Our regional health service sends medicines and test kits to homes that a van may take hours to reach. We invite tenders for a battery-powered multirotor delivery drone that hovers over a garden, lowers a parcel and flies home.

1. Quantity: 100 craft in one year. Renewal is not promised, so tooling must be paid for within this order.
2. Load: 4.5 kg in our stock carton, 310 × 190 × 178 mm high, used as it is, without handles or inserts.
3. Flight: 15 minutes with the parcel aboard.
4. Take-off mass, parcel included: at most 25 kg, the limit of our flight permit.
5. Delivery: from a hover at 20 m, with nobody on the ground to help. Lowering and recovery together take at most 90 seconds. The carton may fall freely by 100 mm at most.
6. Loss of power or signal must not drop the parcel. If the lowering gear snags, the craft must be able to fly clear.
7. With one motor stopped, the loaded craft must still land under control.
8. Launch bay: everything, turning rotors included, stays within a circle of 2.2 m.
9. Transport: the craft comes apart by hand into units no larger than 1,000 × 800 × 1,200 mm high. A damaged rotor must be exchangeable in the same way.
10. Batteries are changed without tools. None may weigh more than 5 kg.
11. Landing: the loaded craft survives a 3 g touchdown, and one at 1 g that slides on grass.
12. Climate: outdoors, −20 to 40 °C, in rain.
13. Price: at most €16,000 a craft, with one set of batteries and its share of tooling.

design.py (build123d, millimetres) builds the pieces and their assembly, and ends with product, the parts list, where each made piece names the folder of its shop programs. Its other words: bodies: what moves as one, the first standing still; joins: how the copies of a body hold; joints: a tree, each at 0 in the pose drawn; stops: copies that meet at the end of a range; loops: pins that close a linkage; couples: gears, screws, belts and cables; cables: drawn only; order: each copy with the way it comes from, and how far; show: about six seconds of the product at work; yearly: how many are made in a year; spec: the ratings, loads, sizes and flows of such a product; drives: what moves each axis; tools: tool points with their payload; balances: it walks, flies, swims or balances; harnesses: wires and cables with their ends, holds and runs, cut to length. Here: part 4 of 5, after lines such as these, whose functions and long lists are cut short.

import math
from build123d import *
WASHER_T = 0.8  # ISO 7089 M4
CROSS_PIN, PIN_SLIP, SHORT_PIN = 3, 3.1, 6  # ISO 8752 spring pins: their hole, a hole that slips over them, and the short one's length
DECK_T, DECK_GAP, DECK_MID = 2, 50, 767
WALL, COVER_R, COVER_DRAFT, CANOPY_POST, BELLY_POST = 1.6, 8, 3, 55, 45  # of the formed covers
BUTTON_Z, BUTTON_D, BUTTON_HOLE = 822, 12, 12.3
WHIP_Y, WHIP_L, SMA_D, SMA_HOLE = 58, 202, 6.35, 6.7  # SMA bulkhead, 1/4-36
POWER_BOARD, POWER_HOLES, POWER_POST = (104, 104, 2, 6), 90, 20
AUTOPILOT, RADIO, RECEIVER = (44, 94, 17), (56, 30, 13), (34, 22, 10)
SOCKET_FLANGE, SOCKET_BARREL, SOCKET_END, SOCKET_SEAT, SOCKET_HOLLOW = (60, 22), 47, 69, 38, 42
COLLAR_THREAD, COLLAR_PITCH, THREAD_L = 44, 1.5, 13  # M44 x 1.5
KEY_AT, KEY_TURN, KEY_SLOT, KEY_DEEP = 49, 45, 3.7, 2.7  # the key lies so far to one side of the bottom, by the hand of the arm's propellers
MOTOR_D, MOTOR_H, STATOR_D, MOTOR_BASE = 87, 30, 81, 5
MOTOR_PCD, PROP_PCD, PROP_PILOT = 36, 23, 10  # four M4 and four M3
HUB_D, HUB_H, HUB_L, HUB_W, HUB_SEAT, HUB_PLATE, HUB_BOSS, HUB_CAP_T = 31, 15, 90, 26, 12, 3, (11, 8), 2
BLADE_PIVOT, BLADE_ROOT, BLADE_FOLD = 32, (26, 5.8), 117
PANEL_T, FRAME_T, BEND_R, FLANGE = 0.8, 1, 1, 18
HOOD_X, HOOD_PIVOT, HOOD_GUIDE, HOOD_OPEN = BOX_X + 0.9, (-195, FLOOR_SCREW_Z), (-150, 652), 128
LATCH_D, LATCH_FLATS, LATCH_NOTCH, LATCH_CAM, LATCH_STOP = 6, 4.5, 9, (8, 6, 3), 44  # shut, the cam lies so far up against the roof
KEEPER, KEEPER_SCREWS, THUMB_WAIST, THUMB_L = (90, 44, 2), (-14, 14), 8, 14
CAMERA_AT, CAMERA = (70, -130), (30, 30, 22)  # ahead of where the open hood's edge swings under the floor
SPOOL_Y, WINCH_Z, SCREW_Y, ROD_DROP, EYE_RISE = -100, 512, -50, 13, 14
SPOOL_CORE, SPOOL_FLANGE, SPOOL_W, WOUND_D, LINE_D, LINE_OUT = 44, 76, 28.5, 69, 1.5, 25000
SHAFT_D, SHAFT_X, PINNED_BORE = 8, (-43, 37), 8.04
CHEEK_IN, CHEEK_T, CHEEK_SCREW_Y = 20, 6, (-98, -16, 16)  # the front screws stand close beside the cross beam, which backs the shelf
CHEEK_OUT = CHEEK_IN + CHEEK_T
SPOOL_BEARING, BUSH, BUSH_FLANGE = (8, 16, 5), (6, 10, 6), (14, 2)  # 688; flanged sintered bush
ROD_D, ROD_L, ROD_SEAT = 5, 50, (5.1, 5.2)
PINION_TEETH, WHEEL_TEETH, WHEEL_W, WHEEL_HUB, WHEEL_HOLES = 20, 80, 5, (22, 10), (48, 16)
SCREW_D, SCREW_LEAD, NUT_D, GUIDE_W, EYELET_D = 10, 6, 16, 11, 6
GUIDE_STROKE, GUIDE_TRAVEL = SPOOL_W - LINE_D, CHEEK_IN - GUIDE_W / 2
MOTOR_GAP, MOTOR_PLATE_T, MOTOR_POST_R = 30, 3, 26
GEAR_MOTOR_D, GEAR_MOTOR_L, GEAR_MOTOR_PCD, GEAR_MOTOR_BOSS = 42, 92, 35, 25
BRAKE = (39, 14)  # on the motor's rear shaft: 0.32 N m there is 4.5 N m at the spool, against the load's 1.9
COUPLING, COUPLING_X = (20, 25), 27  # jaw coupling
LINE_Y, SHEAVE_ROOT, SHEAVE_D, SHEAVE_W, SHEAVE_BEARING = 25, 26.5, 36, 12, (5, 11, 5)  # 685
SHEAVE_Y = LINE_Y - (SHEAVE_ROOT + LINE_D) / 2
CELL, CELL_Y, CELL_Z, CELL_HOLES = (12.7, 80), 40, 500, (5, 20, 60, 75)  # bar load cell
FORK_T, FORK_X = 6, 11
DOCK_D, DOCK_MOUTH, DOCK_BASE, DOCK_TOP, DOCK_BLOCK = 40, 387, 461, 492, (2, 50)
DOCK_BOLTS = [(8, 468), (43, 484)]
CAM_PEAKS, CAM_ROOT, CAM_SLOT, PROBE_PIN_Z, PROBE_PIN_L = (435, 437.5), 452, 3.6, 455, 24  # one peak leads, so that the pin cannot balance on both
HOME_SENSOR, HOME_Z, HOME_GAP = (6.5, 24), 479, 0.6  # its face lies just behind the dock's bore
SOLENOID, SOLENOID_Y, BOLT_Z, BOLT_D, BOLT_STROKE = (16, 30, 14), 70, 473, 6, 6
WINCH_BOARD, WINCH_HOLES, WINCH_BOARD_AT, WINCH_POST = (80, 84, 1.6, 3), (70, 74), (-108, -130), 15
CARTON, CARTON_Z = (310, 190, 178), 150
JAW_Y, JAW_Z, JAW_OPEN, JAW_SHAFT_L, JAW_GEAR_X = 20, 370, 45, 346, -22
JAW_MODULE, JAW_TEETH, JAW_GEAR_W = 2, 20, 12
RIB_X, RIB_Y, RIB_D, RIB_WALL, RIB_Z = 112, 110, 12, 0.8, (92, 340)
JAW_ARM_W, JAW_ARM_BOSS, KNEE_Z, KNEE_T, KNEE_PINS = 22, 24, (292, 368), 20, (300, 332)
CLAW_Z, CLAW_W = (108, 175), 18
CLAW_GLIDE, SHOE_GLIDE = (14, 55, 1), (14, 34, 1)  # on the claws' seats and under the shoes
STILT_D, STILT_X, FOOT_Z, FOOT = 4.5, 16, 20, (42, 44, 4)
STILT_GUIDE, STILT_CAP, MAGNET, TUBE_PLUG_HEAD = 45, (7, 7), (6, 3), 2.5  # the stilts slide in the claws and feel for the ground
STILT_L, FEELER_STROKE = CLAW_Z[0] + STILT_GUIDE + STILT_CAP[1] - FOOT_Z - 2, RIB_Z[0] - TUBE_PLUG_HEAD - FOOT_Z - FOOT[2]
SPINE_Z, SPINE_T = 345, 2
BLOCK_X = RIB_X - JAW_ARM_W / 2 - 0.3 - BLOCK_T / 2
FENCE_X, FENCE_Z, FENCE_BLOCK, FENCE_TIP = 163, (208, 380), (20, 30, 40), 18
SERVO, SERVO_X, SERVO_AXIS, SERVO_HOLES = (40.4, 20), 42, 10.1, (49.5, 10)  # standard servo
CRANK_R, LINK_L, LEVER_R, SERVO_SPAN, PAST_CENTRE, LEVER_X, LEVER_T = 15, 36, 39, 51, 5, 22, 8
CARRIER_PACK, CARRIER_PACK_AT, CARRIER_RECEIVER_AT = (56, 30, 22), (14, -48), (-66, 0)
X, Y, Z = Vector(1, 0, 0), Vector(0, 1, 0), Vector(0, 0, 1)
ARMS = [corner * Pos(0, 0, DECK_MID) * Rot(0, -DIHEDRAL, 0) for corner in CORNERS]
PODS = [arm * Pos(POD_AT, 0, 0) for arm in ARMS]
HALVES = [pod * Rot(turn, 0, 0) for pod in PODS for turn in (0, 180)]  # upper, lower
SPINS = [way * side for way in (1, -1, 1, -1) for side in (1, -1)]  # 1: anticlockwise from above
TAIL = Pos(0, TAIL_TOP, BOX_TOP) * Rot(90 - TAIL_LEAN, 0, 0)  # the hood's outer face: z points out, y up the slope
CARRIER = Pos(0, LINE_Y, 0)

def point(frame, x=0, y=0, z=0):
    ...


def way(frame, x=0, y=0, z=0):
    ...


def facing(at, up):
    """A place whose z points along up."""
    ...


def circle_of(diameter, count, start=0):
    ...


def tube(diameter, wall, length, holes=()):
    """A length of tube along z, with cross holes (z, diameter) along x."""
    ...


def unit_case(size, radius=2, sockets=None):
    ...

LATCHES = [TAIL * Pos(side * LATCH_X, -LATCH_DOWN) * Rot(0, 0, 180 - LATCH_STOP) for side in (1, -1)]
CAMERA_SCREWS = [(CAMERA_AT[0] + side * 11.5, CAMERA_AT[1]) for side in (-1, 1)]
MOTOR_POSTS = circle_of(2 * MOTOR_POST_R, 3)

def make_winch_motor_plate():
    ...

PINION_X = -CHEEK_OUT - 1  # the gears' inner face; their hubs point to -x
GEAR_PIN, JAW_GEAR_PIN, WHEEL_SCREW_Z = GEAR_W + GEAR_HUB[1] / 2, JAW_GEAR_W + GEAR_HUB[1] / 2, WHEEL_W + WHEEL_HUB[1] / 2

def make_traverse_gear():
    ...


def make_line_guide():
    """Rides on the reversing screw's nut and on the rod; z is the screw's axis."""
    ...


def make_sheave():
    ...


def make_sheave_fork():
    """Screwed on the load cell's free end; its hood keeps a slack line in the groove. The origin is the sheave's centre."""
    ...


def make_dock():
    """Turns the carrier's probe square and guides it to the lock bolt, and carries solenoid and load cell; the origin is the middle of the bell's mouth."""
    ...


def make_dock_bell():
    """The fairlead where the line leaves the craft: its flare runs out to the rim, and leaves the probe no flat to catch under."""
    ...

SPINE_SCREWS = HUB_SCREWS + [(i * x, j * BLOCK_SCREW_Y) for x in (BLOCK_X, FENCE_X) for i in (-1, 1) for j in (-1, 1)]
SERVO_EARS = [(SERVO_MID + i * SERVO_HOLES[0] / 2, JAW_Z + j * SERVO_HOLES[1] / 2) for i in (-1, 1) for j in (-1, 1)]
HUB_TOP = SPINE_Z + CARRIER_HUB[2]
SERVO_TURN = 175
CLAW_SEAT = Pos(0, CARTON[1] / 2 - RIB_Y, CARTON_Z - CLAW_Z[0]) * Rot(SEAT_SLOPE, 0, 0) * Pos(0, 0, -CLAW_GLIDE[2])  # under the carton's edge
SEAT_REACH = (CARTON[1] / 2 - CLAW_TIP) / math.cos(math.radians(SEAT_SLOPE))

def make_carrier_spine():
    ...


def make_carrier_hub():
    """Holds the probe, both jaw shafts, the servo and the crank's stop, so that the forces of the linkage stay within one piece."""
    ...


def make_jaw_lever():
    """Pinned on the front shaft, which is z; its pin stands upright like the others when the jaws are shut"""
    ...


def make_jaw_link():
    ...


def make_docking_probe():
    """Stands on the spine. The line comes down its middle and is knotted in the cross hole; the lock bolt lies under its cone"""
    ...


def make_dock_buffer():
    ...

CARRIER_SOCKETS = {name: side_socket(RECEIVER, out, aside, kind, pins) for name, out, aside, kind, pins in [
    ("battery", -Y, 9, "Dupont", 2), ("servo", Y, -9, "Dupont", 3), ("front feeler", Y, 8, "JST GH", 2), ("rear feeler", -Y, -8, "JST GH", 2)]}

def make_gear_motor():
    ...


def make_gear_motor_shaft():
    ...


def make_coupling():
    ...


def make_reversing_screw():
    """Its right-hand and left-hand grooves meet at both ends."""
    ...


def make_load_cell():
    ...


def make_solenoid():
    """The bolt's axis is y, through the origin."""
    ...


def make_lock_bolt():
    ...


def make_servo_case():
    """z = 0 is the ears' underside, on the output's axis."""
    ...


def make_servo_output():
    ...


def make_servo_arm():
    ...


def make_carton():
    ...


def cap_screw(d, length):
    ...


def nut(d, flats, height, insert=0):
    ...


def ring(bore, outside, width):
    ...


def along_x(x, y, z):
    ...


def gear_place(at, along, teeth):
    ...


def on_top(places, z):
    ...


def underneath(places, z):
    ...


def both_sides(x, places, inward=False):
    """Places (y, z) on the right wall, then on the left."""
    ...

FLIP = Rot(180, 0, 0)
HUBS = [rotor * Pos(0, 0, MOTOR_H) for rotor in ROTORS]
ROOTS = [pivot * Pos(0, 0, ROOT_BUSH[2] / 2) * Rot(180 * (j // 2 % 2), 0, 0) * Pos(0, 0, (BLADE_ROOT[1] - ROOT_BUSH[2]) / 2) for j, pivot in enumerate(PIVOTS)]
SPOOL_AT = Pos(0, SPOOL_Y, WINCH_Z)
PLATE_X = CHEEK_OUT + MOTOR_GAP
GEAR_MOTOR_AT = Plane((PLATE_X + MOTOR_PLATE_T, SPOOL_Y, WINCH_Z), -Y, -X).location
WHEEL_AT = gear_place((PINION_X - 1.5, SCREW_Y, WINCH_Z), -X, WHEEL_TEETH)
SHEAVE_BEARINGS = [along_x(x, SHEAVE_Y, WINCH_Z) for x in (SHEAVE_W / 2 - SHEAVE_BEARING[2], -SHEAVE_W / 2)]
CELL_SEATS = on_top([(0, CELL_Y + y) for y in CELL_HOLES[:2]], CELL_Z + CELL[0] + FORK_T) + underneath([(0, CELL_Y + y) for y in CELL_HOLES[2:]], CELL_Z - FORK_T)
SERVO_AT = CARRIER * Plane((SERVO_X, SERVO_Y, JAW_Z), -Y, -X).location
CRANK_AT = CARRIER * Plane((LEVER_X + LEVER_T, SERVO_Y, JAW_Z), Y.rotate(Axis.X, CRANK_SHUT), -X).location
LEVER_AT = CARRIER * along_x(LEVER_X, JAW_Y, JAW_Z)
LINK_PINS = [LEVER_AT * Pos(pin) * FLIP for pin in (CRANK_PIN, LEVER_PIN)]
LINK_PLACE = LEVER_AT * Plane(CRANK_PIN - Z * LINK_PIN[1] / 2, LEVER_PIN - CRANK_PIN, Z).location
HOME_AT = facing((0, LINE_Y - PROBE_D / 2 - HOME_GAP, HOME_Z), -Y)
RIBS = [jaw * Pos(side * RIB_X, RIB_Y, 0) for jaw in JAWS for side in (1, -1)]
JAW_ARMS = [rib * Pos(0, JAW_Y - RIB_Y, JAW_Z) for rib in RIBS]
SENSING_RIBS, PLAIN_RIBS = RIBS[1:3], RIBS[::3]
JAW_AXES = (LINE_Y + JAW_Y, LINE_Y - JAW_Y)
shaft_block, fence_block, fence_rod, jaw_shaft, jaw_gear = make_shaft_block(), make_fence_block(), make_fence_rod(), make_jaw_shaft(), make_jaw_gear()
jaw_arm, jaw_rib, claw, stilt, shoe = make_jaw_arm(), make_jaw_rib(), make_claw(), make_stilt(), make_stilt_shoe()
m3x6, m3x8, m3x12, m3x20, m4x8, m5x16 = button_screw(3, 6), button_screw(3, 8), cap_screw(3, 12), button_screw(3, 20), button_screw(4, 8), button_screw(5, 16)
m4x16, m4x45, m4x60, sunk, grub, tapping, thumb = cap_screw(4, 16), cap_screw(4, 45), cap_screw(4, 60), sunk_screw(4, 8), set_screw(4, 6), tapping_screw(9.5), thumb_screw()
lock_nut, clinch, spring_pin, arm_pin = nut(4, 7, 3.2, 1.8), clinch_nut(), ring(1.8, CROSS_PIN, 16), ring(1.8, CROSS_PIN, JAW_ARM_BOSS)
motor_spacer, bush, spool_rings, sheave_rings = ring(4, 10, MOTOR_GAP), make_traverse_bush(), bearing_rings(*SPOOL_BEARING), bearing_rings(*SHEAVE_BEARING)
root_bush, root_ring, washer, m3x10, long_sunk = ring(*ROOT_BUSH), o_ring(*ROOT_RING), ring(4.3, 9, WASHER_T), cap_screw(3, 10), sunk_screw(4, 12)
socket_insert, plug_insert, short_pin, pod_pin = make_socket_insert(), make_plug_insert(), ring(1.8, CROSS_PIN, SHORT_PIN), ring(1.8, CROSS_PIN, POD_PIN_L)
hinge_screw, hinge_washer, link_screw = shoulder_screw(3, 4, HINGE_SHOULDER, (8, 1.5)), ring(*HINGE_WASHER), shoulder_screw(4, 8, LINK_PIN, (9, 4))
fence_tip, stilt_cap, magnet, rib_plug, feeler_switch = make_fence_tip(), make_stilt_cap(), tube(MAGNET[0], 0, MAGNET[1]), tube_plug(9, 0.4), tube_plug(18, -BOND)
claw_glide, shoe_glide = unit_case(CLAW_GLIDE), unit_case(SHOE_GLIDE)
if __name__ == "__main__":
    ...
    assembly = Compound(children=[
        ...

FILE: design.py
        SPOOL_AT * Pos(PINION_X - GEAR_PIN, 0, -8) * spring_pin,  # Pinion pin-1
        along_x(COUPLING_X, SPOOL_Y, WINCH_Z) * make_coupling(),  # Coupling-1
        *[SPOOL_AT * Pos(COUPLING_X + x, 0, SHAFT_D / 2 + 5) * grub for x in (5, COUPLING[1] - 5)],  # Coupling set screw
        GEAR_MOTOR_AT * make_gear_motor(),  # Winch motor-1
        GEAR_MOTOR_AT * make_gear_motor_shaft(),  # Winch motor shaft-1
        GEAR_MOTOR_AT * Pos(0, 0, -GEAR_MOTOR_L) * FLIP * tube(BRAKE[0], 0, BRAKE[1]),  # Winch brake-1
        along_x(PLATE_X, SPOOL_Y, WINCH_Z) * make_winch_motor_plate(),  # Winch motor plate-1
        *[GEAR_MOTOR_AT * place * m4x8 for place in on_top(circle_of(GEAR_MOTOR_PCD, 4, 45), MOTOR_PLATE_T)],  # Winch motor screw
        *[along_x(CHEEK_OUT, SPOOL_Y + y, WINCH_Z + z) * motor_spacer for y, z in MOTOR_POSTS],  # Motor plate spacer
        *[along_x(PLATE_X + MOTOR_PLATE_T, SPOOL_Y + y, WINCH_Z + z) * m4x8 for y, z in MOTOR_POSTS],  # Motor plate screw
        *[facing((CHEEK_IN, SPOOL_Y + y, WINCH_Z + z), -X) * long_sunk for y, z in MOTOR_POSTS],  # Motor spacer screw
        *[place * bush for place in both_sides(CHEEK_IN + BUSH_FLANGE[1], [(SCREW_Y, WINCH_Z)], True)],  # Traverse bush
        along_x(0, SCREW_Y, WINCH_Z) * Rot(0, 0, 90 / WHEEL_TEETH) * make_reversing_screw(),  # Reversing screw-1
        along_x(-GUIDE_W / 2, SCREW_Y, WINCH_Z) * ring(SCREW_D + 0.1, NUT_D, GUIDE_W),  # Pawl nut-1
        WHEEL_AT * make_traverse_gear(),  # Traverse gear-1
        WHEEL_AT * facing((BUSH[0] / 2 + 5.48, 0, WHEEL_SCREW_Z), X) * grub,  # Traverse set screw-1
        along_x(-ROD_L / 2, SCREW_Y, WINCH_Z - ROD_DROP) * tube(ROD_D, 0, ROD_L),  # Guide rod-1
        along_x(0, SCREW_Y, WINCH_Z) * make_line_guide(),  # Line guide-1
        facing((0, SCREW_Y - 6, WINCH_Z + EYE_RISE), Y) * ring(3.5, EYELET_D, 12),  # Line eyelet-1
        Pos(0, LINE_Y, DOCK_MOUTH) * make_dock(),  # Dock-1
        Pos(0, LINE_Y, DOCK_MOUTH) * make_dock_bell(),  # Dock bell-1
        HOME_AT * tube(HOME_SENSOR[0], 0, HOME_SENSOR[1]),  # Home sensor-1
        *[place * washer for place in both_sides(CHEEK_OUT, DOCK_BOLTS)],  # Dock washer
        *[facing((-CHEEK_OUT - WASHER_T, y, z), -X) * m4x60 for y, z in DOCK_BOLTS],  # Dock bolt
        *[facing((CHEEK_OUT + WASHER_T, y, z), X) * lock_nut for y, z in DOCK_BOLTS],  # Dock nut
        Pos(0, SOLENOID_Y, BOLT_Z) * make_solenoid(),  # Lock solenoid-1
        Pos(0, SOLENOID_Y, BOLT_Z) * make_lock_bolt(),  # Lock plunger-1
        *[place * m3x8 for place in underneath([(0, SOLENOID_Y + y) for y in (-7.5, 7.5)], DOCK_BASE)],  # Solenoid screw
        Pos(0, CELL_Y, CELL_Z) * make_load_cell(),  # Load cell-1
        *[place * washer for place in CELL_SEATS],  # Load cell washer
        *[place * Pos(0, 0, WASHER_T) * m4x16 for place in CELL_SEATS],  # Load cell screw
        Pos(0, SHEAVE_Y, WINCH_Z) * make_sheave_fork(),  # Sheave fork-1
        Pos(0, SHEAVE_Y, WINCH_Z) * make_sheave(),  # Sheave-1
        *[place * sheave_rings[0] for place in SHEAVE_BEARINGS],  # Sheave bearing inner ring
        *[place * sheave_rings[1] for place in SHEAVE_BEARINGS],  # Sheave bearing outer ring
        along_x(SHEAVE_BEARING[2] - SHEAVE_W / 2, SHEAVE_Y, WINCH_Z) * ring(5.1, 6.9, SHEAVE_W - 2 * SHEAVE_BEARING[2]),  # Sheave spacer-1
        facing((-FORK_X, SHEAVE_Y, WINCH_Z), -X) * cap_screw(5, 30),  # Sheave axle bolt-1
        facing((FORK_X, SHEAVE_Y, WINCH_Z), X) * nut(5, 8, 4.7, 1.5),  # Sheave nut-1

        CARRIER * Pos(0, 0, SPINE_Z - SPINE_T) * make_carrier_spine(),  # Carrier spine-1
        CARRIER * Pos(0, 0, SPINE_Z) * make_carrier_hub(),  # Carrier hub-1
        CARRIER * Pos(0, 0, SPINE_Z) * Rot(0, -90, 0) * Rot(90, 0, 0) * make_docking_probe(),  # Docking probe-1

        CARRIER * along_x(-PROBE_PIN_L / 2, 0, PROBE_PIN_Z) * ring(1.8, CROSS_PIN, PROBE_PIN_L),  # Probe pin-1
        CARRIER * Pos(0, 0, SPINE_Z - SPINE_T) * FLIP * cap_screw(6, 12),  # Probe screw-1
        CARRIER * Pos(0, 0, HUB_TOP) * make_dock_buffer(),  # Dock buffer-1
        *[CARRIER * Pos(side * BLOCK_X, 0, SPINE_Z) * shaft_block for side in (1, -1)],  # Shaft block
        *[CARRIER * Pos(side * FENCE_X, 0, SPINE_Z) * fence_block for side in (1, -1)],  # Fence block
        *[CARRIER * Pos(side * FENCE_X, 0, FENCE_Z[0]) * fence_rod for side in (1, -1)],  # Fence rod
        *[CARRIER * place * tapping for place in underneath(SPINE_SCREWS, SPINE_Z - SPINE_T)],  # Spine screw
        SERVO_AT * make_servo_case(),  # Release servo-1
        CRANK_AT * Pos(0, 0, LEVER_X + LEVER_T - SERVO_X) * make_servo_output(),  # Servo output-1
        *[CARRIER * facing((SERVO_X - 2.5, y, z), -X) * tapping for y, z in SERVO_EARS],  # Servo screw
        CRANK_AT * make_servo_arm(),  # Servo arm-1
        CRANK_AT * Pos(0, 0, LEVER_T - 2) * m3x6,  # Servo arm screw-1
        LINK_PLACE * make_jaw_link(),  # Jaw link-1
        *[place * link_screw for place in LINK_PINS],  # Link screw
        LEVER_AT * make_jaw_lever(),  # Jaw lever-1
        Pos(LEVER_X + LEVER_T / 2, JAW_AXES[0], JAW_Z - 8) * spring_pin,  # Lever pin-1
        CARRIER * Pos(*CARRIER_PACK_AT, SPINE_Z) * unit_case(CARRIER_PACK, 4),  # Carrier battery-1
        CARRIER * Pos(*CARRIER_RECEIVER_AT, SPINE_Z) * unit_case(RECEIVER, sockets=CARRIER_SOCKETS),  # Carrier receiver-1
        *[Plane((-JAW_SHAFT_L / 2, y, JAW_Z), Z, X).location * jaw_shaft for y in JAW_AXES],  # Jaw shaft
        *[gear_place((JAW_GEAR_X, y, JAW_Z), -X, JAW_TEETH) * jaw_gear for y in JAW_AXES],  # Jaw gear
        *[Pos(JAW_GEAR_X - JAW_GEAR_PIN, y, JAW_Z - 8) * spring_pin for y in JAW_AXES],  # Gear pin
        *[place * jaw_arm for place in JAW_ARMS],  # Jaw arm
        *[place * Pos(0, 0, -JAW_ARM_BOSS / 2) * arm_pin for place in JAW_ARMS],  # Arm pin
        *[place * Pos(0, 0, RIB_Z[0]) * jaw_rib for place in RIBS],  # Jaw rib
        *[place * Pos(0, 0, CLAW_Z[0]) * claw for place in RIBS],  # Claw
        *[place * Pos(side * STILT_X, 0, FOOT_Z + 2) * stilt for place in RIBS for side in (1, -1)],  # Stilt
        *[place * Pos(0, 0, FOOT_Z) * shoe for place in RIBS],  # Stilt shoe
        *[place * Pos(side * STILT_X, 0, CLAW_Z[0] + STILT_GUIDE) * stilt_cap for place in RIBS for side in (1, -1)],  # Stilt cap
        *[place * Pos(0, 0, CLAW_Z[0]) * CLAW_SEAT * Pos(0, CLAW_GLIDE[1] / 2 - SEAT_REACH) * claw_glide for place in RIBS],  # Claw glide
        *[place * Pos(0, SHOE_GLIDE[1] / 2 - 5, FOOT_Z - SHOE_GLIDE[2]) * shoe_glide for place in RIBS],  # Shoe glide
        *[place * Pos(0, 0, FOOT_Z) * magnet for place in SENSING_RIBS],  # Feeler magnet
        *[place * Pos(0, 0, RIB_Z[0]) * feeler_switch for place in SENSING_RIBS],  # Feeler switch
        *[place * Pos(0, 0, RIB_Z[0]) * rib_plug for place in PLAIN_RIBS],  # Rib plug
        *[rib * place * short_pin for rib in RIBS for place in both_sides(JAW_ARM_W / 2, [(0, z) for z in KNEE_PINS], True)],  # Knee pin
        *[CARRIER * Pos(side * FENCE_X, 0, FENCE_Z[0]) * fence_tip for side in (1, -1)],  # Fence tip
        CARRIER * Pos(0, 0, CARTON_Z) * make_carton(),  # Carton-1
    ])


# ---------------------------------------------------------------- the product

def copies(piece, last, first=1, step=1):
    return [f"{piece}-{n}" for n in range(first, last + 1, step)]


def batch(piece, size, k):
    """The k-th run of so many copies, counted from 0."""
    return copies(piece, size * (k + 1), size * k + 1)


def put(names, source=None, travel=40, **more):
    step = {"put": [names] if isinstance(names, str) else names, **more}
    return step | {"from": list(source), "travel": travel} if source else step


def group(name, *steps):
    return {"group": name, "steps": list(steps)}


def from_both_sides(names, travel=30, inward=False):
    half, side = len(names) // 2, -1 if inward else 1
    return [put(names[:half], X * side, travel), put(names[half:], X * -side, travel)]


def thread(d, pitch, start, end, male=False):
    return {"male": male, "d": d, "pitch": pitch, "from": list(start), "to": list(end)}


def bought(name, material, finish, grams, **more):
    return {"bought": name, "material": material, "finish": finish, "grams": grams, **more}


BLACK, PANEL_GREY, NYLON_BLACK, NYLON_BLUE = "black anodised", "#2e2e2c paint", "#1f1f1f plastic", "#1d4f9c plastic"
MADE = [
    ("aluminium 7075-T6", BLACK, ["Lower deck", "Upper deck", "Autopilot tray", "Arm socket", "Arm plug", "Lock collar", "Arm tube", "Propeller hub", "Hub cap",
                                  "Payload rail", "Leg knuckle", "Leg plug", "Leg tube", "Skid", "Carrier spine", "Jaw shaft", "Jaw gear", "Jaw rib", "Fence rod",
                                  "Pack keeper", "Knuckle doubler", "Docking probe", "Spool pinion", "Traverse gear", "Arm socket mirrored", "Arm plug mirrored", "Jaw lever"]),
    ("aluminium 6061-T6", BLACK, ["Pod half", "Root clamp", "Rail hanger", "Rail saddle", "Cross beam", "Winch motor plate", "Keeper post", "Dock bell"]),
    ("aluminium 7075-T6", "aluminium", ["Stilt"]),
    ("aluminium 5052-H32", PANEL_GREY, ["Box shell", "Box front", "Box floor", "Tail hood"]),
    ("aluminium 5052-H32", "aluminium", ["Pack frame", "Pack shelf"]),
    ("stainless steel 303", "stainless steel", ["Spool shaft"]),
    ("acetal (POM)", "black plastic", ["Motor cheek", "Gear cheek", "Spool"]),
    ("acetal (POM)", "white plastic", ["Sheave"]),
    ("ASA", NYLON_BLACK, ["Canopy", "Belly"]),
    ("PA12", NYLON_BLACK, ["Receiver mast", "Arm clip", "Skid tee", "Dock", "Line guide", "Sheave fork", "Jaw arm", "Claw", "Stilt shoe", "Pack yoke",
                           "Socket holder", "Plug holder", "Pack mouth", "Hood guide", "Spool guard", "Jaw link", "Fence tip", "Stilt cap"]),
    ("PA12", NYLON_BLUE, ["Carrier hub", "Shaft block", "Fence block"]),
    ("PA6-GF30", "#1c1c1e plastic", ["Propeller blade CCW", "Propeller blade CW"]),
    ("ABS", "black plastic", ["Pack runner"]),
    ("foam", "black foam", ["Pack pad", "Dock buffer", "Roof seal"]),  # closed-cell EPDM
    ("FR4", "green", ["Power board", "Winch board", "Light board"]),
]
STANDARD = {
    "ISO7380 M3x6": ["Floor screw", "Wall screw", "Latch screw", "Controller screw", "Servo arm screw"],
    "ISO7380 M3x8": ["Lower deck screw", "Upper deck screw", "Power board screw", "Hanger screw", "Saddle screw", "Keeper post screw", "Floor unit screw",
                     "Canopy screw", "Belly screw", "Winch board screw", "Solenoid screw"],
    "ISO7380 M3x20": ["Hub screw", "Rangefinder screw"],
    "ISO7380 M4x8": ["Deck screw", "Knuckle screw", "Winch motor screw", "Motor plate screw"],
    "ISO7380 M5x16": ["Root bolt"],
    "ISO4762 M3x10": ["Saddle pinch screw"], "ISO4762 M3x12": ["Root clamp screw", "Pod screw"],
    "ISO4762 M4x16": ["Load cell screw"], "ISO4762 M4x45": ["Tee bolt"], "ISO4762 M4x60": ["Dock bolt"],
    "ISO4762 M5x30": ["Sheave axle bolt"], "ISO4762 M6x12": ["Probe screw"], "ISO10642 M4x8": ["Motor screw"], "ISO10642 M4x12": ["Motor spacer screw"],
    "ISO4026 M4x6": ["Hanger set screw", "Coupling set screw", "Traverse set screw"],
    "TAPPING 2.9x9.5": ["Mast screw", "Spine screw", "Servo screw", "Cheek screw"], "TAPPING 2.9x6.5": ["Hood screw"], "TAPPING 2.9x13": ["Guard screw"],
    "ISO10511 M4": ["Tee nut", "Dock nut"], "ISO7040 M5": ["Sheave nut"], "ISO7089 M4": ["Dock washer", "Load cell washer"],
}
LOCKED = ["Lower deck screw", "Upper deck screw", "Hanger screw", "Saddle screw", "Solenoid screw", "Servo arm screw", "Hub screw", "Deck screw", "Knuckle screw",
          "Winch motor screw", "Root bolt", "Saddle pinch screw", "Root clamp screw", "Pod screw", "Load cell screw", "Probe screw", "Motor screw",
          "Hanger set screw", "Coupling set screw", "Traverse set screw", "Motor plate screw", "Motor spacer screw", "Keeper post screw",
          "Floor unit screw", "Power board screw", "Winch board screw", "Latch screw", "Controller screw"]
PATCHED = ["Floor screw", "Wall screw", "Canopy screw", "Belly screw", "Rangefinder screw"]  # they are used again, and liquid lock would crack ASA and PC
MOTOR = "brushless outrunner motor 8110, 120 KV, 44.4 V, 36 slots and 42 poles"
GEAR_MOTOR = "brushless planetary gear motor 42 mm, 48 V, 100 W, 14:1, 300 rpm, 2.5 N m, with driver, two-channel encoder and power-off spring brake 0.32 N m, 12 V 6 W"
LEVEL_WIND = "self-reversing lead screw 10 x 6, stroke 27, with pawl nut"
LATCH = "latch solenoid 12 V, 5 W, stroke 6, sprung bolt, with a contact that reports the bolt fully out"
RELEASE = "hobby servo standard 65 g, digital, 270 degrees, 7.4 V, 3.2 N m"
PIECES = {name: {"folder": name.lower().replace(" ", "_"), "material": material, "finish": finish} for material, finish, names in MADE for name in names}
PIECES |= {name: {"bought": size + " thread lock" * (name in LOCKED) + " nylon patch" * (name in PATCHED), "finish": "blackened steel"}
           for size, names in STANDARD.items() for name in names}
PIECES["Propeller hub"]["threads"] = [thread(5, 0.8, (x, 0, HUB_SEAT), (x, 0, HUB_SEAT - HUB_BOSS[1])) for x in (BLADE_PIVOT, -BLADE_PIVOT)]
for name in ("Arm socket", "Arm socket mirrored"):
    PIECES[name]["threads"] = [thread(COLLAR_THREAD, COLLAR_PITCH, (SOCKET_END, 0, 0), (SOCKET_END - THREAD_L, 0, 0), True)]
PIECES["Lock collar"]["threads"] = [thread(COLLAR_THREAD, COLLAR_PITCH, (0, 0, 0), (THREAD_L + 1, 0, 0))]
PIECES |= {f"{place} clinch nut": bought("self-clinching nut M3 for 0.8 mm sheet", "stainless steel", "stainless steel", 0.3, threads=[thread(3, 0.5, (0, 0, 1.5), (0, 0, -0.75))])
           for place in ("Front", "Frame", "Shell", "Floor")}
PIECES |= {name: bought(f"aluminium round spacer M3 x {length}, threaded, outside 6", "aluminium 6061", BLACK, 0.06 * length, threads=[thread(3, 0.5, (0, 0, 0), (0, 0, length))])
           for name, length in (("Deck spacer", DECK_GAP), ("Canopy post", CANOPY_POST), ("Belly post", BELLY_POST), ("Power board post", POWER_POST), ("Winch board post", WINCH_POST))}
PIECES |= {f"{place} bearing {side} ring": {"bought": size} for place, size in (("Spool", "BEARING 688"), ("Sheave", "BEARING 685")) for side in ("inner", "outer")}
PIECES |= {
    "Green lens": {"folder": "lamp_lens", "material": "resin", "finish": "#35c46a plastic"},
    "Red lens": {"folder": "lamp_lens", "material": "resin", "finish": "#f0382c plastic"},
    **{f"{place} rivet": {"bought": f"RIVET 3x{grip}", "material": "aluminium", "finish": BLACK} for place, grip in (("Front", 1.6), ("Shelf", 1.8), ("Frame", 2))},
    "Friction ring": {"bought": "ORING 12x2", "material": "rubber EPDM", "finish": "black rubber"},
    "Root bush": bought("stainless round spacer M5 x 6, plain, outside 8", "stainless steel", "stainless steel", 1.4),
    "Guide rod": {"bought": "ISO2338 5x50", "material": "stainless steel", "finish": "stainless steel"},
    "Sheave spacer": bought("stainless spacer ring 5 x 7 x 2", "stainless steel", "stainless steel", 0.3),
    "Antenna washer": bought("rubber sealing washer 6.35 x 12 x 1", "rubber EPDM", "black rubber", 0.1),
    "Motor base": bought(MOTOR, "aluminium 7075", BLACK, 38, threads=[thread(4, 0.7, (x, y, 0), (x, y, MOTOR_BASE)) for x, y in circle_of(MOTOR_PCD, 4, 45)]),
    "Motor stator": bought(MOTOR, "copper on silicon steel", "copper", 130),
    "Motor bearing": bought(MOTOR, "bearing steel", "steel", 6),
    "Motor bell": bought(MOTOR, "aluminium and steel", "#33322e paint", 95, threads=[thread(3, 0.5, (x, y, MOTOR_H), (x, y, MOTOR_H - 6)) for x, y in circle_of(PROP_PCD, 4, 45)]),
    "Motor controller": bought("brushless speed controller 12S 50 V, 60 A, in an aluminium case 56 x 30 x 12 with two ears and three sockets", "aluminium", "grey anodised", 38),
    "Socket insert": bought("M23 hybrid connector insert, female, 4 x 28 A and 6 signal contacts", "PA66 and gilt brass", "black plastic", 13),
    "Plug insert": bought("M23 hybrid connector insert, male, 4 x 28 A and 6 signal contacts", "PA66 and gilt brass", "black plastic", 10),
    # Plunger, lock pin, button and coupling are each drawn as one piece
    "Index plunger": bought("short index plunger for thin walls M8x1, pin 4, travel 4, with rest position, ball knob 16", "stainless steel", "black plastic", 8,
                            threads=[thread(8, 1, (0, 0, 4.5), (0, 0, 0.2), True)]),
    "Autopilot": bought("autopilot with three inertial units and traffic receiver, on its carrier, 5 V 4 W", "aluminium and plastic", "#e8641b plastic", 75),
    "Tray damper": bought("silicone damping ball for 6 mm holes", "silicone", "black rubber", 1, flexible=True),
    "Telemetry radio": bought("telemetry radio 902-928 MHz, 5 V 1 W", "aluminium", "aluminium", 20),
    "Control receiver": bought("radio control receiver 2.4 GHz, 5 V", "ABS", "black plastic", 8),
    "Link radio": bought("two-way radio module 2.4 GHz, 5 V, serial, with stub antenna", "ABS", "#c9c4a8 plastic", 12),
    "Carrier receiver": bought("two-way radio module 2.4 GHz, 4 to 10 V, with servo output, two switch inputs and voltage report", "ABS", "black plastic", 8),
    "Satellite receiver": bought("GNSS receiver with compass, CAN, 5 V", "ASA", "black plastic", 45),
    "Whip antenna": bought("whip antenna 900 MHz with SMA bulkhead and pigtail", "TPU", "black plastic", 22, threads=[thread(SMA_D, 0.706, (0, 0, 0), (0, 0, -10), True)]),
    "Antenna nut": bought("SMA panel nut 1/4-36", "nickel brass", "nickel", 0.5, threads=[thread(SMA_D, 0.706, (0, 0, 0), (0, 0, 2))]),
    "Arming button": bought("vandal-proof arming switch M12, momentary, flush head 14, 2 A", "stainless steel 304", "stainless steel", 6, threads=[thread(BUTTON_D, 0.75, (0, 0, 0), (0, 0, -12), True)]),
    "Main switch": bought("vandal-proof push switch M12, latching, two poles, flush head 14, IP67, 2 A", "stainless steel 304", "#c0281e paint", 7,
                          threads=[thread(BUTTON_D, 0.75, (0, 0, 0), (0, 0, -12), True)]),
    **{name: bought("panel nut M12x0.75", "nickel brass", "nickel", 1.1, threads=[thread(BUTTON_D, 0.75, (0, 0, 0), (0, 0, 3))]) for name in ("Button nut", "Switch nut")},
    "Hood latch": bought("wing stud of a miniature cam latch, shank 6 with two flats", "zinc alloy", "black paint", 4,
                         threads=[thread(3, 0.5, (0, 0, -2 * PANEL_T - LATCH_CAM[2]), (0, 0, 1))]),
    "Latch cam": bought("cam of a miniature cam latch, reach 11", "stainless steel", "stainless steel", 2),
    "Latch washer": bought("rubber washer 6 x 12 x 1", "rubber EPDM", "black rubber", 0.1),
    "Hood bumper": bought("push-in rubber bumper 8 x 4 for a 4 mm hole", "rubber EPDM", "black rubber", 0.3),
    "Hinge screw": bought("low-head shoulder screw 4 x 1.2, M3 x 4, thread lock", "stainless steel", "blackened steel", 1, threads=[thread(3, 0.5, (0, 0, 0), (0, 0, -4), True)]),
    "Hinge washer": bought("large washer ISO 7093 M3, 3.2 x 9 x 0.8", "stainless steel", "stainless steel", 0.35),
    "Battery pack": bought("semi-solid lithium battery pack 12S 44.4 V 16 Ah, at most 3.2 kg, with BMS, fuse, thermistor, soft-start output switch with remote off, CAN report and AS150 socket", "pouch cells in a PC case", "dark grey plastic", 3200),
    "Carrier battery": bought("receiver pack 2S 7.4 V 0.85 Ah, with protection and thermistor", "pouch cells in a PC case", "black plastic", 50),
    "Keeper thumb screw": bought("captive knurled thumb screw M4 x 14, waisted, with collar, head 16 x 9.5", "stainless steel", "stainless steel", 8,
                                 threads=[thread(4, 0.7, (0, 0, -THUMB_WAIST), (0, 0, -THUMB_L), True)]),
    "Rangefinder": bought("laser rangefinder 50 m, 5 V, I2C", "PC", "black plastic", 20),
    "Drop camera": bought("camera with video transmitter and patch antenna beside its lens, 12 V 3 W", "aluminium", BLACK, 28,
                          threads=[thread(3, 0.5, (x - CAMERA_AT[0], 0, 0), (x - CAMERA_AT[0], 0, 9)) for x, _ in CAMERA_SCREWS]),
    "Roof grommet": bought("oval rubber grommet for a 78 x 22 slot", "rubber EPDM", "black rubber", 3, flexible=True),
    "Side grommet": bought("rubber grommet for a 10 mm hole, 10 x 7", "rubber EPDM", "black rubber", 0.5, flexible=True),
    "Canopy washer": bought("rubber sealing washer 3 x 7 x 1", "rubber EPDM", "black rubber", 0.04),
    **{name: bought("rubber sealing washer 12 x 15 x 1", "rubber EPDM", "black rubber", 0.08) for name in ("Button washer", "Switch washer")},
    "Rib plug": bought("ribbed end plug for 12 mm tube", "TPE", "black rubber", 1),
    "Feeler switch": bought("reed switch potted in a flanged barrel 10.2 x 18, closes at 10 mm", "pa6", "black plastic", 2),
    "Feeler magnet": {"bought": "MAGNET 6x3"},
    "Claw glide": bought("self-adhesive glide 14 x 55 x 1, PTFE-faced", "PA6", "dark grey plastic", 1.1),
    "Shoe glide": bought("self-adhesive glide 14 x 34 x 1, PTFE-faced", "PA6", "dark grey plastic", 0.7),
    "Ball lock pin": bought("ball lock pin 6 x 22, round handle, stainless, 16 kN double shear", "stainless steel", "stainless steel", 20),
    "Skid cap": bought("rubber ferrule for 30 mm tube", "rubber EPDM", "black rubber", 17),
    "Winch motor": bought(GEAR_MOTOR, "steel and aluminium", "steel", 430, threads=[thread(4, 0.7, (x, y, 0), (x, y, -8)) for x, y in circle_of(GEAR_MOTOR_PCD, 4, 45)]),
    "Winch motor shaft": bought(GEAR_MOTOR, "steel C45", "steel", 10),
    "Winch brake": bought(GEAR_MOTOR, "steel", "blackened steel", 85),
    "Home sensor": bought("inductive proximity switch 6.5 x 24, 2 mm on all metals, 10 to 30 V, NPN", "stainless steel", "stainless steel", 5),
    "Coupling": bought("jaw coupling 20 x 25, bores 8, 5 N m, 10 N m peak", "aluminium", "aluminium", 16,
                       threads=[thread(4, 0.7, (0, COUPLING[0] / 2, z), (0, SHAFT_D / 2, z)) for z in (5, COUPLING[1] - 5)]),
    "Motor plate spacer": bought("aluminium round spacer M4 x 30, threaded, outside 10", "aluminium 6061", "aluminium", 5.5, threads=[thread(4, 0.7, (0, 0, 0), (0, 0, MOTOR_GAP))]),
    "Reversing screw": bought(LEVEL_WIND, "stainless steel", "stainless steel", 28),
    "Pawl nut": bought(LEVEL_WIND, "bronze", "brass", 10),
    "Traverse bush": bought("flanged sintered bush 6 x 10 x 6, flange 14 x 2", "sintered bronze", "brass", 3),
    "Line eyelet": bought("ceramic line eyelet 6 x 3.5 x 12", "ceramic", "white plastic", 0.8),
    "Wound line": bought("polyethylene braid line 1.5 mm, 200 kg, 28 m, with a spliced tail that breaks at 100 N", "cord", "#d8d25a plastic", 40),
    "Spool pin": bought("slotted spring pin ISO 8752 3 x 40, heavy duty", "stainless spring steel", "stainless steel", 1.3, flexible=True),
    **{name: bought("slotted spring pin ISO 8752 3 x 16, heavy duty, 6.32 kN", "stainless spring steel", "stainless steel", 0.53, flexible=True)
       for name in ("Pinion pin", "Gear pin", "Lever pin")},
    **{name: bought("slotted spring pin ISO 8752 3 x 24, heavy duty, 6.32 kN", "stainless spring steel", "stainless steel", 0.8, flexible=True) for name in ("Arm pin", "Probe pin")},
    **{name: bought("slotted spring pin ISO 8752 3 x 6, heavy duty", "stainless spring steel", "stainless steel", 0.2, flexible=True)
       for name in ("Key pin", "Holder pin", "Tube pin", "Knee pin")},
    "Pod pin": bought("slotted spring pin ISO 8752 3 x 4, heavy duty", "stainless spring steel", "stainless steel", 0.13),
    "Lock solenoid": bought(LATCH, "zinc steel", "zinc steel", 25, threads=[thread(3, 0.5, (0, y, -SOLENOID[2] / 2), (0, y, 3.6 - SOLENOID[2] / 2)) for y in (-7.5, 7.5)]),
    "Lock plunger": bought(LATCH, "nickel-plated steel", "steel", 10),
    "Load cell": bought("bar load cell 20 kg, 80 x 12.7 x 12.7", "aluminium", "aluminium", 28, threads=[thread(4, 0.7, (0, y, 0), (0, y, CELL[0])) for y in CELL_HOLES]),
    "Release servo": bought(RELEASE, "pa6, glass-filled", NYLON_BLUE, 63),
    "Servo output": bought(RELEASE, "steel", "steel", 2, threads=[thread(3, 0.5, (0, 0, 15.5), (0, 0, 10))]),
    "Servo arm": bought("aluminium servo arm for a 25-tooth spline, M4 at 15", "aluminium 7075", BLACK, 4, threads=[thread(4, 0.7, (CRANK_R, 0, LEVER_T), (CRANK_R, 0, 0))]),
    "Link screw": bought("shoulder screw 5 x 6, M4, 12.9, thread lock", "alloy steel 12.9", "blackened steel", 3.4, threads=[thread(4, 0.7, (0, 0, 0), (0, 0, -8), True)]),
    "Carton": bought("corrugated carton 310 x 190 x 178, FEFCO 0201", "card", "#6f8aa3 paint", 170, prop=True),
}

ROTOR_NAMES = [f"rotor {arm} {level}" for arm in ("front right", "front left", "rear left", "rear right") for level in ("upper", "lower")]


def blades_of(k):
    return batch("Propeller blade CCW" if SPINS[k] > 0 else "Propeller blade CW", 2, SPINS[:k].count(SPINS[k]))


def handed(piece, k):
    """The copy on arm k: neighbouring arms are of opposite hands."""
    return f"{piece}{' mirrored' * (k % 2)}-{k // 2 + 1}"


def magnet_of(k):
    return [f"Feeler magnet-{k}"] if k in (1, 2) else []


LATCH_NAMES, FEELERS = ["right latch", "left latch"], [f"feeler {n}" for n in range(1, 5)]
RIB_ENDS = ["Rib plug-1", "Feeler switch-1", "Feeler switch-2", "Rib plug-2"]
SOCKETS, PLUGS = [[handed(piece, k) for k in range(4)] for piece in ("Arm socket", "Arm plug")]
BLADE_COPIES = [blade for k in range(8) for blade in blades_of(k)]
BODIES = {
    "airframe": ["Lower deck-1"],
    **{name: [f"Motor bell-{k + 1}", f"Propeller hub-{k + 1}", f"Hub cap-{k + 1}", *batch("Root bush", 2, k), *batch("Hub screw", 4, k), *batch("Root bolt", 2, k)]
       for k, name in enumerate(ROTOR_NAMES)},
    **{f"blade {n}": [blade, f"Friction ring-{n}"] for n, blade in enumerate(BLADE_COPIES, 1)},
    "spool": ["Spool shaft-1", "Spool-1", "Spool pin-1", "Wound line-1", "Spool pinion-1", "Pinion pin-1", "Coupling-1", "Winch motor shaft-1",
              *copies("Coupling set screw", 2), *copies("Spool bearing inner ring", 2)],
    "traverse": ["Reversing screw-1", "Traverse gear-1", "Traverse set screw-1"],
    "line guide": ["Line guide-1", "Pawl nut-1", "Line eyelet-1"],
    "sheave": ["Sheave-1", *copies("Sheave bearing outer ring", 2)],
    "lock bolt": ["Lock plunger-1"],
    "hood": ["Tail hood-1", "Hood bumper-1", *copies("Hood guide", 2), *copies("Hood screw", 2), *copies("Latch washer", 2)],
    **{name: [f"Hood latch-{n}", f"Latch cam-{n}", f"Latch screw-{n}"] for n, name in enumerate(LATCH_NAMES, 1)},
    "carrier": ["Carrier spine-1", "Carrier hub-1", "Docking probe-1", "Probe pin-1", "Probe screw-1", "Dock buffer-1", "Release servo-1", "Carrier battery-1",
                "Carrier receiver-1", *copies("Shaft block", 2), *copies("Fence block", 2), *copies("Fence rod", 2), *copies("Spine screw", len(SPINE_SCREWS)),
                *copies("Servo screw", 4), *copies("Fence tip", 2)],
    "servo": ["Servo output-1", "Servo arm-1", "Servo arm screw-1", "Link screw-1"],
    "link": ["Jaw link-1"],
    **{name: [f"Jaw shaft-{k + 1}", f"Jaw gear-{k + 1}", f"Gear pin-{k + 1}", f"Rib plug-{k + 1}", f"Feeler switch-{k + 1}", *batch("Knee pin", 8, k), *more,
              *[copy for piece in ("Jaw arm", "Arm pin", "Jaw rib", "Claw", "Claw glide") for copy in batch(piece, 2, k)]]
       for k, (name, more) in enumerate((("front jaw", ["Jaw lever-1", "Lever pin-1", "Link screw-2"]), ("rear jaw", [])))},
    **{name: [f"Stilt shoe-{k + 1}", f"Shoe glide-{k + 1}", *batch("Stilt", 2, k), *batch("Stilt cap", 2, k), *magnet_of(k)] for k, name in enumerate(FEELERS)},
    "parcel": ["Carton-1"],
}


def joined(how, firsts, seconds):
    """Each of the first copies with its share of the second."""
    firsts, seconds = [[names] if isinstance(names, str) else names for names in (firsts, seconds)]
    return [[name, seconds[k * len(seconds) // len(firsts)], how] for k, name in enumerate(firsts)]


ARM_TUBES, LENSES = copies("Arm tube", 4), copies("Green lens", 2) + copies("Red lens", 2)
JOINS = [
    *joined("clamp", copies("Root clamp", 4), ARM_TUBES), *joined("clamp", copies("Pod half", 8), ARM_TUBES), *joined("clamp", copies("Rail saddle", 4), copies("Payload rail", 2)),
    # Toughened epoxy
    *joined("glue", PLUGS, ARM_TUBES), *joined("glue", copies("Arm clip", 4), ARM_TUBES), *joined("glue", copies("Knuckle doubler", 2), "Box shell-1"),
    *joined("glue", copies("Leg plug", 2), copies("Leg tube", 2)), *joined("glue", copies("Skid", 2), copies("Skid tee", 2)),
    *joined("glue", copies("Leg tube", 2), copies("Skid tee", 2)), *joined("glue", "Dock bell-1", "Dock-1"), *joined("glue", "Pack frame-1", "Box shell-1"),
    *joined("glue", copies("Socket holder", 4), SOCKETS), *joined("glue", copies("Socket insert", 4), copies("Socket holder", 4)),
    *joined("glue", copies("Plug holder", 4), PLUGS), *joined("glue", copies("Plug insert", 4), copies("Plug holder", 4)),
    *joined("glue", copies("Fence tip", 2), copies("Fence rod", 2)), *joined("glue", copies("Feeler magnet", 2), copies("Stilt shoe", 3, 2)),
    *joined("glue", ["Pawl nut-1", "Line eyelet-1"], "Line guide-1"), *joined("glue", copies("Fence rod", 2), copies("Fence block", 2)),
    *joined("glue", copies("Jaw rib", 4), copies("Jaw arm", 4)), *joined("glue", copies("Jaw rib", 4), copies("Claw", 4)),
    *joined("glue", copies("Stilt", 8), copies("Stilt cap", 8)), *joined("glue", copies("Stilt", 8), copies("Stilt shoe", 4)),
    # Silicone
    *joined("glue", "Home sensor-1", "Dock-1"), *joined("glue", LENSES, copies("Pod half", 8, 2, 2)), *joined("glue", copies("Light board", 4), LENSES),
    # Elastic acrylic tape, which can be peeled off
    *joined("glue", "Autopilot-1", "Autopilot tray-1"), *joined("glue", ["Telemetry radio-1", "Control receiver-1"], "Upper deck-1"),
    *joined("glue", copies("Satellite receiver", 2), copies("Receiver mast", 2)), *joined("glue", copies("Pack runner", 4) + copies("Pack pad", 2), "Pack shelf-1"),
    *joined("glue", copies("Pack yoke", 2), "Box shell-1"), *joined("glue", "Dock buffer-1", "Carrier hub-1"), *joined("glue", "Carrier receiver-1", "Carrier spine-1"),
    *joined("glue", "Link radio-1", "Box floor-1"), *joined("glue", copies("Claw glide", 4), copies("Claw", 4)), *joined("glue", copies("Shoe glide", 4), copies("Stilt shoe", 4)),
    *joined("glue", copies("Pack mouth", 2), "Pack frame-1"),
    *joined("glue", "Carrier battery-1", "Carrier spine-1"),  # hook-and-loop tape
    *joined("snap", copies("Tray damper", 4), "Upper deck-1"), *joined("snap", copies("Tray damper", 4), "Autopilot tray-1"),
    *joined("snap", ["Roof grommet-1", "Side grommet-1"], "Box shell-1"), *joined("snap", "Hood bumper-1", "Tail hood-1"),
    # The pin slides through knuckle and plug, and its balls lock behind the knuckle until its button is pressed
    *joined("snap", copies("Ball lock pin", 2), copies("Leg knuckle", 2)), *joined("snap", copies("Ball lock pin", 2), copies("Leg plug", 2)),
    # Clinched: the sheet flows into each nut's knurl and undercut
    *joined("press", copies("Front clinch nut", 4), "Box front-1"), *joined("press", copies("Frame clinch nut", 4), "Pack frame-1"),
    *joined("press", copies("Shell clinch nut", 3), "Box shell-1"), *joined("press", copies("Floor clinch nut", 7), "Box floor-1"),
    *joined("press", copies("Skid cap", 4), copies("Skid", 2)), *joined("press", "Roof seal-1", "Roof grommet-1"),
    *joined("press", copies("Rib plug", 2), ["Jaw rib-1", "Jaw rib-4"]), *joined("glue", copies("Feeler switch", 2), ["Jaw rib-2", "Jaw rib-3"]),
    # Each against a shoulder in the acetal
    *joined("press", copies("Spool bearing outer ring", 2), ["Motor cheek-1", "Gear cheek-1"]), *joined("press", copies("Traverse bush", 2), ["Motor cheek-1", "Gear cheek-1"]),
    *joined("press", copies("Sheave bearing outer ring", 2), "Sheave-1"),
    *joined("press", copies("Spool bearing inner ring", 2), "Spool shaft-1"),  # a transition fit on the ground shaft
    # Spring pins are 3.3 to 3.5 when free, and are drawn as driven in
    *joined("press", ["Spool pin-1", "Pinion pin-1"], "Spool shaft-1"), *joined("press", ["Spool pin-1", "Pinion pin-1"], ["Spool-1", "Spool pinion-1"]),
    *joined("press", copies("Gear pin", 2), copies("Jaw shaft", 2)), *joined("press", copies("Gear pin", 2), copies("Jaw gear", 2)),
    *joined("press", copies("Arm pin", 4), copies("Jaw shaft", 2)), *joined("press", copies("Arm pin", 4), copies("Jaw arm", 4)),
    *joined("press", "Lever pin-1", "Jaw shaft-1"), *joined("press", "Lever pin-1", "Jaw lever-1"), *joined("press", "Probe pin-1", "Docking probe-1"),
    *joined("press", copies("Key pin", 4), SOCKETS), *joined("press", copies("Holder pin", 4), SOCKETS), *joined("press", copies("Tube pin", 4), PLUGS),
    *joined("press", copies("Pod pin", 8), copies("Pod half", 8)), *joined("press", copies("Knee pin", 16), copies("Jaw arm", 4)),
    *joined("linked", "Wound line-1", "Spool-1"),  # its last 20 turns bear the load; their tied tail keeps them tight, and breaks when a snagged line is run off
]


def joint(name, kind, on, moves, at, axis, **more):
    return {"name": name, "type": kind, "on": on, "moves": moves, "at": list(at), "axis": list(axis), **more}


UNLOCKED, UNLATCHED = {"lock": BOLT_STROKE}, {name: LATCH_STOP + 90 for name in LATCH_NAMES}
JOINTS = [
    *[joint(name, "hinge", "airframe", name, point(HUBS[k]), way(PODS[k // 2], z=1)) for k, name in enumerate(ROTOR_NAMES)],
    *[joint(f"blade {j + 1} fold", "hinge", ROTOR_NAMES[j // 2], f"blade {j + 1}", point(root), way(root, z=1), range=[-BLADE_FOLD, BLADE_FOLD],
            holds_by=[f"Friction ring-{j + 1}", f"{('Hub cap', 'Propeller hub')[j // 2 % 2]}-{j // 2 + 1}"]) for j, root in enumerate(ROOTS)],
    joint("lock", "slide", "airframe", "lock bolt", (0, SOLENOID_Y, BOLT_Z), Y, range=[0, BOLT_STROKE]),
    joint("winch", "hinge", "airframe", "spool", (0, SPOOL_Y, WINCH_Z), -X, after=UNLOCKED),
    joint("traverse", "hinge", "airframe", "traverse", (0, SCREW_Y, WINCH_Z), -X),
    joint("line guide", "slide", "airframe", "line guide", (0, SCREW_Y, WINCH_Z), X, range=[-GUIDE_TRAVEL, GUIDE_TRAVEL]),  # its screw turns it back 1 mm short of each cheek
    joint("sheave", "hinge", "airframe", "sheave", (0, SHEAVE_Y, WINCH_Z), -X),  # the line turns it
    joint("line", "cord", "airframe", "carrier", (0, LINE_Y, DOCK_TOP), -Z, range=[0, LINE_OUT], after=UNLOCKED),
    joint("hood", "hinge", "airframe", "hood", (0, *HOOD_PIVOT), X, range=[0, HOOD_OPEN], after=UNLATCHED, holds_by="hand"),
    *[joint(name, "hinge", "hood", name, point(LATCHES[k]), way(TAIL, z=1), range=[0, 180 + 2 * LATCH_STOP], holds_by=[f"Latch washer-{k + 1}", f"Hood latch-{k + 1}"])
      for k, name in enumerate(LATCH_NAMES)],
    joint("release", "hinge", "carrier", "servo", point(CRANK_AT), X, range=[0, SERVO_TURN]),
    joint("link", "hinge", "servo", "link", point(LINK_PINS[0]), X),
    joint("front jaw", "hinge", "carrier", "front jaw", (0, JAW_AXES[0], JAW_Z), X, range=[0, JAW_OPEN]),
    joint("rear jaw", "hinge", "carrier", "rear jaw", (0, JAW_AXES[1], JAW_Z), -X, range=[0, JAW_OPEN]),
    *[joint(name, "slide", ("front jaw", "rear jaw")[k // 2], name, point(RIBS[k], z=CLAW_Z[0]), Z, range=[0, FEELER_STROKE], holds_by="load") for k, name in enumerate(FEELERS)],
    joint("parcel", "slide", "carrier", "parcel", (0, LINE_Y, CARTON_Z), -Z, range=[0, CARTON_Z], after={"release": SERVO_TURN}, comes_out=True, loose=True),  # it falls from the open jaws
]
STOPS = [
    *[{"joint": "line guide", "at": side * GUIDE_TRAVEL, "between": ["Line guide-1", cheek]} for side, cheek in ((1, "Motor cheek-1"), (-1, "Gear cheek-1"))],
    {"joint": "release", "at": 0, "between": ["Servo arm-1", "Carrier hub-1"]},
    {"joint": "hood", "at": 0, "between": ["Tail hood-1", "Box shell-1"]}, {"joint": "hood", "at": HOOD_OPEN, "between": ["Hood bumper-1", "Box floor-1"]},
    *[{"joint": name, "at": at, "between": [f"Latch cam-{n}", "Box shell-1"]} for n, name in enumerate(LATCH_NAMES, 1) for at in (0, 180 + 2 * LATCH_STOP)],
    *[{"joint": name, "at": 0, "between": [f"Stilt cap-{2 * n}", f"Claw-{n}"]} for n, name in enumerate(FEELERS, 1)],
    *[{"joint": name, "at": FEELER_STROKE, "between": [f"Stilt shoe-{n}", RIB_ENDS[n - 1]]} for n, name in enumerate(FEELERS, 1)],
]
LINE_PER_DEGREE = math.pi * (WOUND_D - LINE_D) / 360
COUPLES = [
    {"follows": "line", "drive": "winch", "ratio": LINE_PER_DEGREE, "drum": "Wound line-1"},
    {"follows": "traverse", "drive": "winch", "ratio": -PINION_TEETH / WHEEL_TEETH, "between": ["Traverse gear-1", "Spool pinion-1"]},
    {"follows": "line guide", "drive": "traverse", "ratio": SCREW_LEAD / 360, "between": ["Pawl nut-1", "Reversing screw-1"], "unit": True},
    {"follows": "rear jaw", "drive": "front jaw", "ratio": 1, "between": ["Jaw gear-2", "Jaw gear-1"]},
]
DRIVES = [
    *[{"joint": name, "by": [f"Motor stator-{k + 1}", f"Motor bell-{k + 1}"], "rated": 2, "peak": 3, "speed": 3700 * 6} for k, name in enumerate(ROTOR_NAMES)],
    {"joint": "winch", "by": ["Winch motor-1", "Winch motor shaft-1"], "rated": 2.5, "peak": 5, "speed": 300 * 6, "brake": True},
    {"joint": "lock", "by": ["Lock solenoid-1", "Lock plunger-1"], "rated": 1.5, "peak": 8, "speed": 80},
    {"joint": "release", "by": ["Release servo-1", "Servo output-1"], "rated": 1.1, "peak": 3.2, "speed": 300},
]


def arm_steps(k):
    n, out = k + 1, way(ARMS[k], x=1)
    halves = []
    for j in (2 * k + 1, 2 * k):
        up, down = way(HALVES[j], z=1), way(HALVES[j], z=-1)
        halves.append([group(f"pod half {j + 1}", put(f"Pod half-{j + 1}"), put(f"Pod pin-{j + 1}", up),
                             put([f"Motor base-{j + 1}", f"Motor stator-{j + 1}", f"Motor bell-{j + 1}", *batch("Motor bearing", 2, j)], up),
                             put(batch("Motor screw", 4, j), down), put(f"Motor controller-{j + 1}", down), put(batch("Controller screw", 2, j), down)),
                       put(f"@pod half {j + 1}", up, 60)])
    return [group(f"arm {n}", put(f"Arm tube-{n}"), put(PLUGS[k], way(ARMS[k], x=-1), 60), put(f"Plug holder-{n}", way(ARMS[k], x=-1)),
                  put(f"Tube pin-{n}", way(ARMS[k], z=-1)), put(f"Plug insert-{n}", way(ARMS[k], x=-1)), put(f"Lock collar-{n}", out, 400),
                  put(f"Root clamp-{n}", out, 400), put(batch("Root clamp screw", 2, k), way(ARMS[k], y=1)), put(f"Arm clip-{n}", out, 220), *halves[0],
                  group(f"lamp {n}", put(LENSES[k]), put(f"Light board-{n}", way(ARMS[k], x=-1))), put(f"@lamp {n}", way(ARMS[k], z=1)), *halves[1],
                  *[put(batch("Pod screw", 2, j), way(HALVES[j], z=1)) for j in (2 * k, 2 * k + 1)]),
            put(f"@arm {n}", out, 60), put(f"Index plunger-{n}", way(ARMS[k], z=1))]


def socket_steps(k):
    n = k + 1
    return [group(f"socket {n}", put(SOCKETS[k]), put(f"Key pin-{n}", way(ARMS[k] * Rot((-1) ** k * KEY_TURN, 0, 0), z=-1)), put(f"Socket holder-{n}", way(ARMS[k], x=-1), 60),
                  put(f"Holder pin-{n}", way(ARMS[k], z=-1)), put(f"Socket insert-{n}", way(ARMS[k], x=1), 60)), put(f"@socket {n}", Z)]


def propeller_steps(k):
    """Its blades are a pair by weight, within 0.1 g, and it is balanced on a mandrel before it goes on the motor."""
    up = way(HUBS[k], z=1)
    roots = [put(blades_of(k), up), put(batch("Friction ring", 2, k), up)][::-1 if k % 2 else 1]  # the rings lie on the blades' backs
    return [group(f"propeller {k + 1}", put(f"Propeller hub-{k + 1}"), put(batch("Root bush", 2, k), up), *roots, put(f"Hub cap-{k + 1}", up), put(batch("Root bolt", 2, k), up)),
            put(f"@propeller {k + 1}", up), put(batch("Hub screw", 4, k), up)]


def rib_steps(k):
    n = k + 1
    return [group(f"rib {n}", put(f"Jaw arm-{n}"), put(f"Jaw rib-{n}", -Z, 60), put(batch("Knee pin", 2, 2 * k), way(RIBS[k], x=1)),
                  put(batch("Knee pin", 2, 2 * k + 1), way(RIBS[k], x=-1)), put(f"Claw-{n}", -Z, 100), put(f"Claw glide-{n}", Z), put(RIB_ENDS[k], -Z),
                  put(batch("Stilt", 2, k), -Z, 60), put(batch("Stilt cap", 2, k), Z), put(f"Stilt shoe-{n}", -Z), *[put(name, -Z, 10) for name in magnet_of(k)],
                  put(f"Shoe glide-{n}", -Z, 10)),
            put(f"@rib {n}", X if point(RIBS[k])[0] > 0 else -X, 90), put(f"Arm pin-{n}", Z)]

WINCH_STEPS = [
    put("Motor cheek-1"), put(["Spool bearing inner ring-1", "Spool bearing outer ring-1"], -X), put(["Traverse bush-1", "Guide rod-1"], -X),
    put(copies("Motor plate spacer", 3), X), put(copies("Motor spacer screw", 3), -X),
    group("spool", put("Spool shaft-1"), put("Spool-1", -X, 70), put("Spool pin-1", Z, 60), put("Wound line-1", in_place="wound")), put("@spool", -X, 60),
    put("Spool guard-1", -X, 70), put(copies("Guard screw", 2), X),
    group("traverse", put(["Reversing screw-1", "Pawl nut-1"]), put("Line guide-1", X), put("Line eyelet-1", Y)), put("@traverse", -X, 70),
    group("dock", put("Dock-1"), put("Dock bell-1", -Z), put("Home sensor-1", -Y),
          put(["Lock solenoid-1", "Lock plunger-1"], Y, 100), put(copies("Solenoid screw", 2), -Z), put("Load cell-1", Z),
          put(copies("Load cell washer", 4, 3), -Z, 60), put(copies("Load cell screw", 4, 3), -Z, 60),
          group("fork", put("Sheave fork-1"),
                group("sheave", put("Sheave-1"), put(["Sheave bearing inner ring-1", "Sheave bearing outer ring-1"], X), put("Sheave spacer-1", -X),
                      put(["Sheave bearing inner ring-2", "Sheave bearing outer ring-2"], -X)),
                put("@sheave", -Y), put("Sheave axle bolt-1", -X), put("Sheave nut-1", X)),
          put("@fork", Z), put(copies("Load cell washer", 2), Z), put(copies("Load cell screw", 2), Z)), put("@dock", -X, 60),
    group("gear cheek", put("Gear cheek-1"), put(["Spool bearing inner ring-2", "Spool bearing outer ring-2"], X), put("Traverse bush-2", X)), put("@gear cheek", -X),
    *from_both_sides(copies("Dock washer", 4)), put(copies("Dock bolt", 2), -X, 70), put(copies("Dock nut", 2), X),
    put("Spool pinion-1", -X), put("Pinion pin-1", Z), put("Traverse gear-1", -X),
    put("Traverse set screw-1", way(WHEEL_AT, x=1)), put("Coupling-1", X),
    group("winch drive", put("Winch motor plate-1"), put(["Winch motor-1", "Winch motor shaft-1", "Winch brake-1"], X), put(copies("Winch motor screw", 4), -X)),
    put("@winch drive", X), put(copies("Motor plate screw", 3), X, 140), put(copies("Coupling set screw", 2), Z),
]
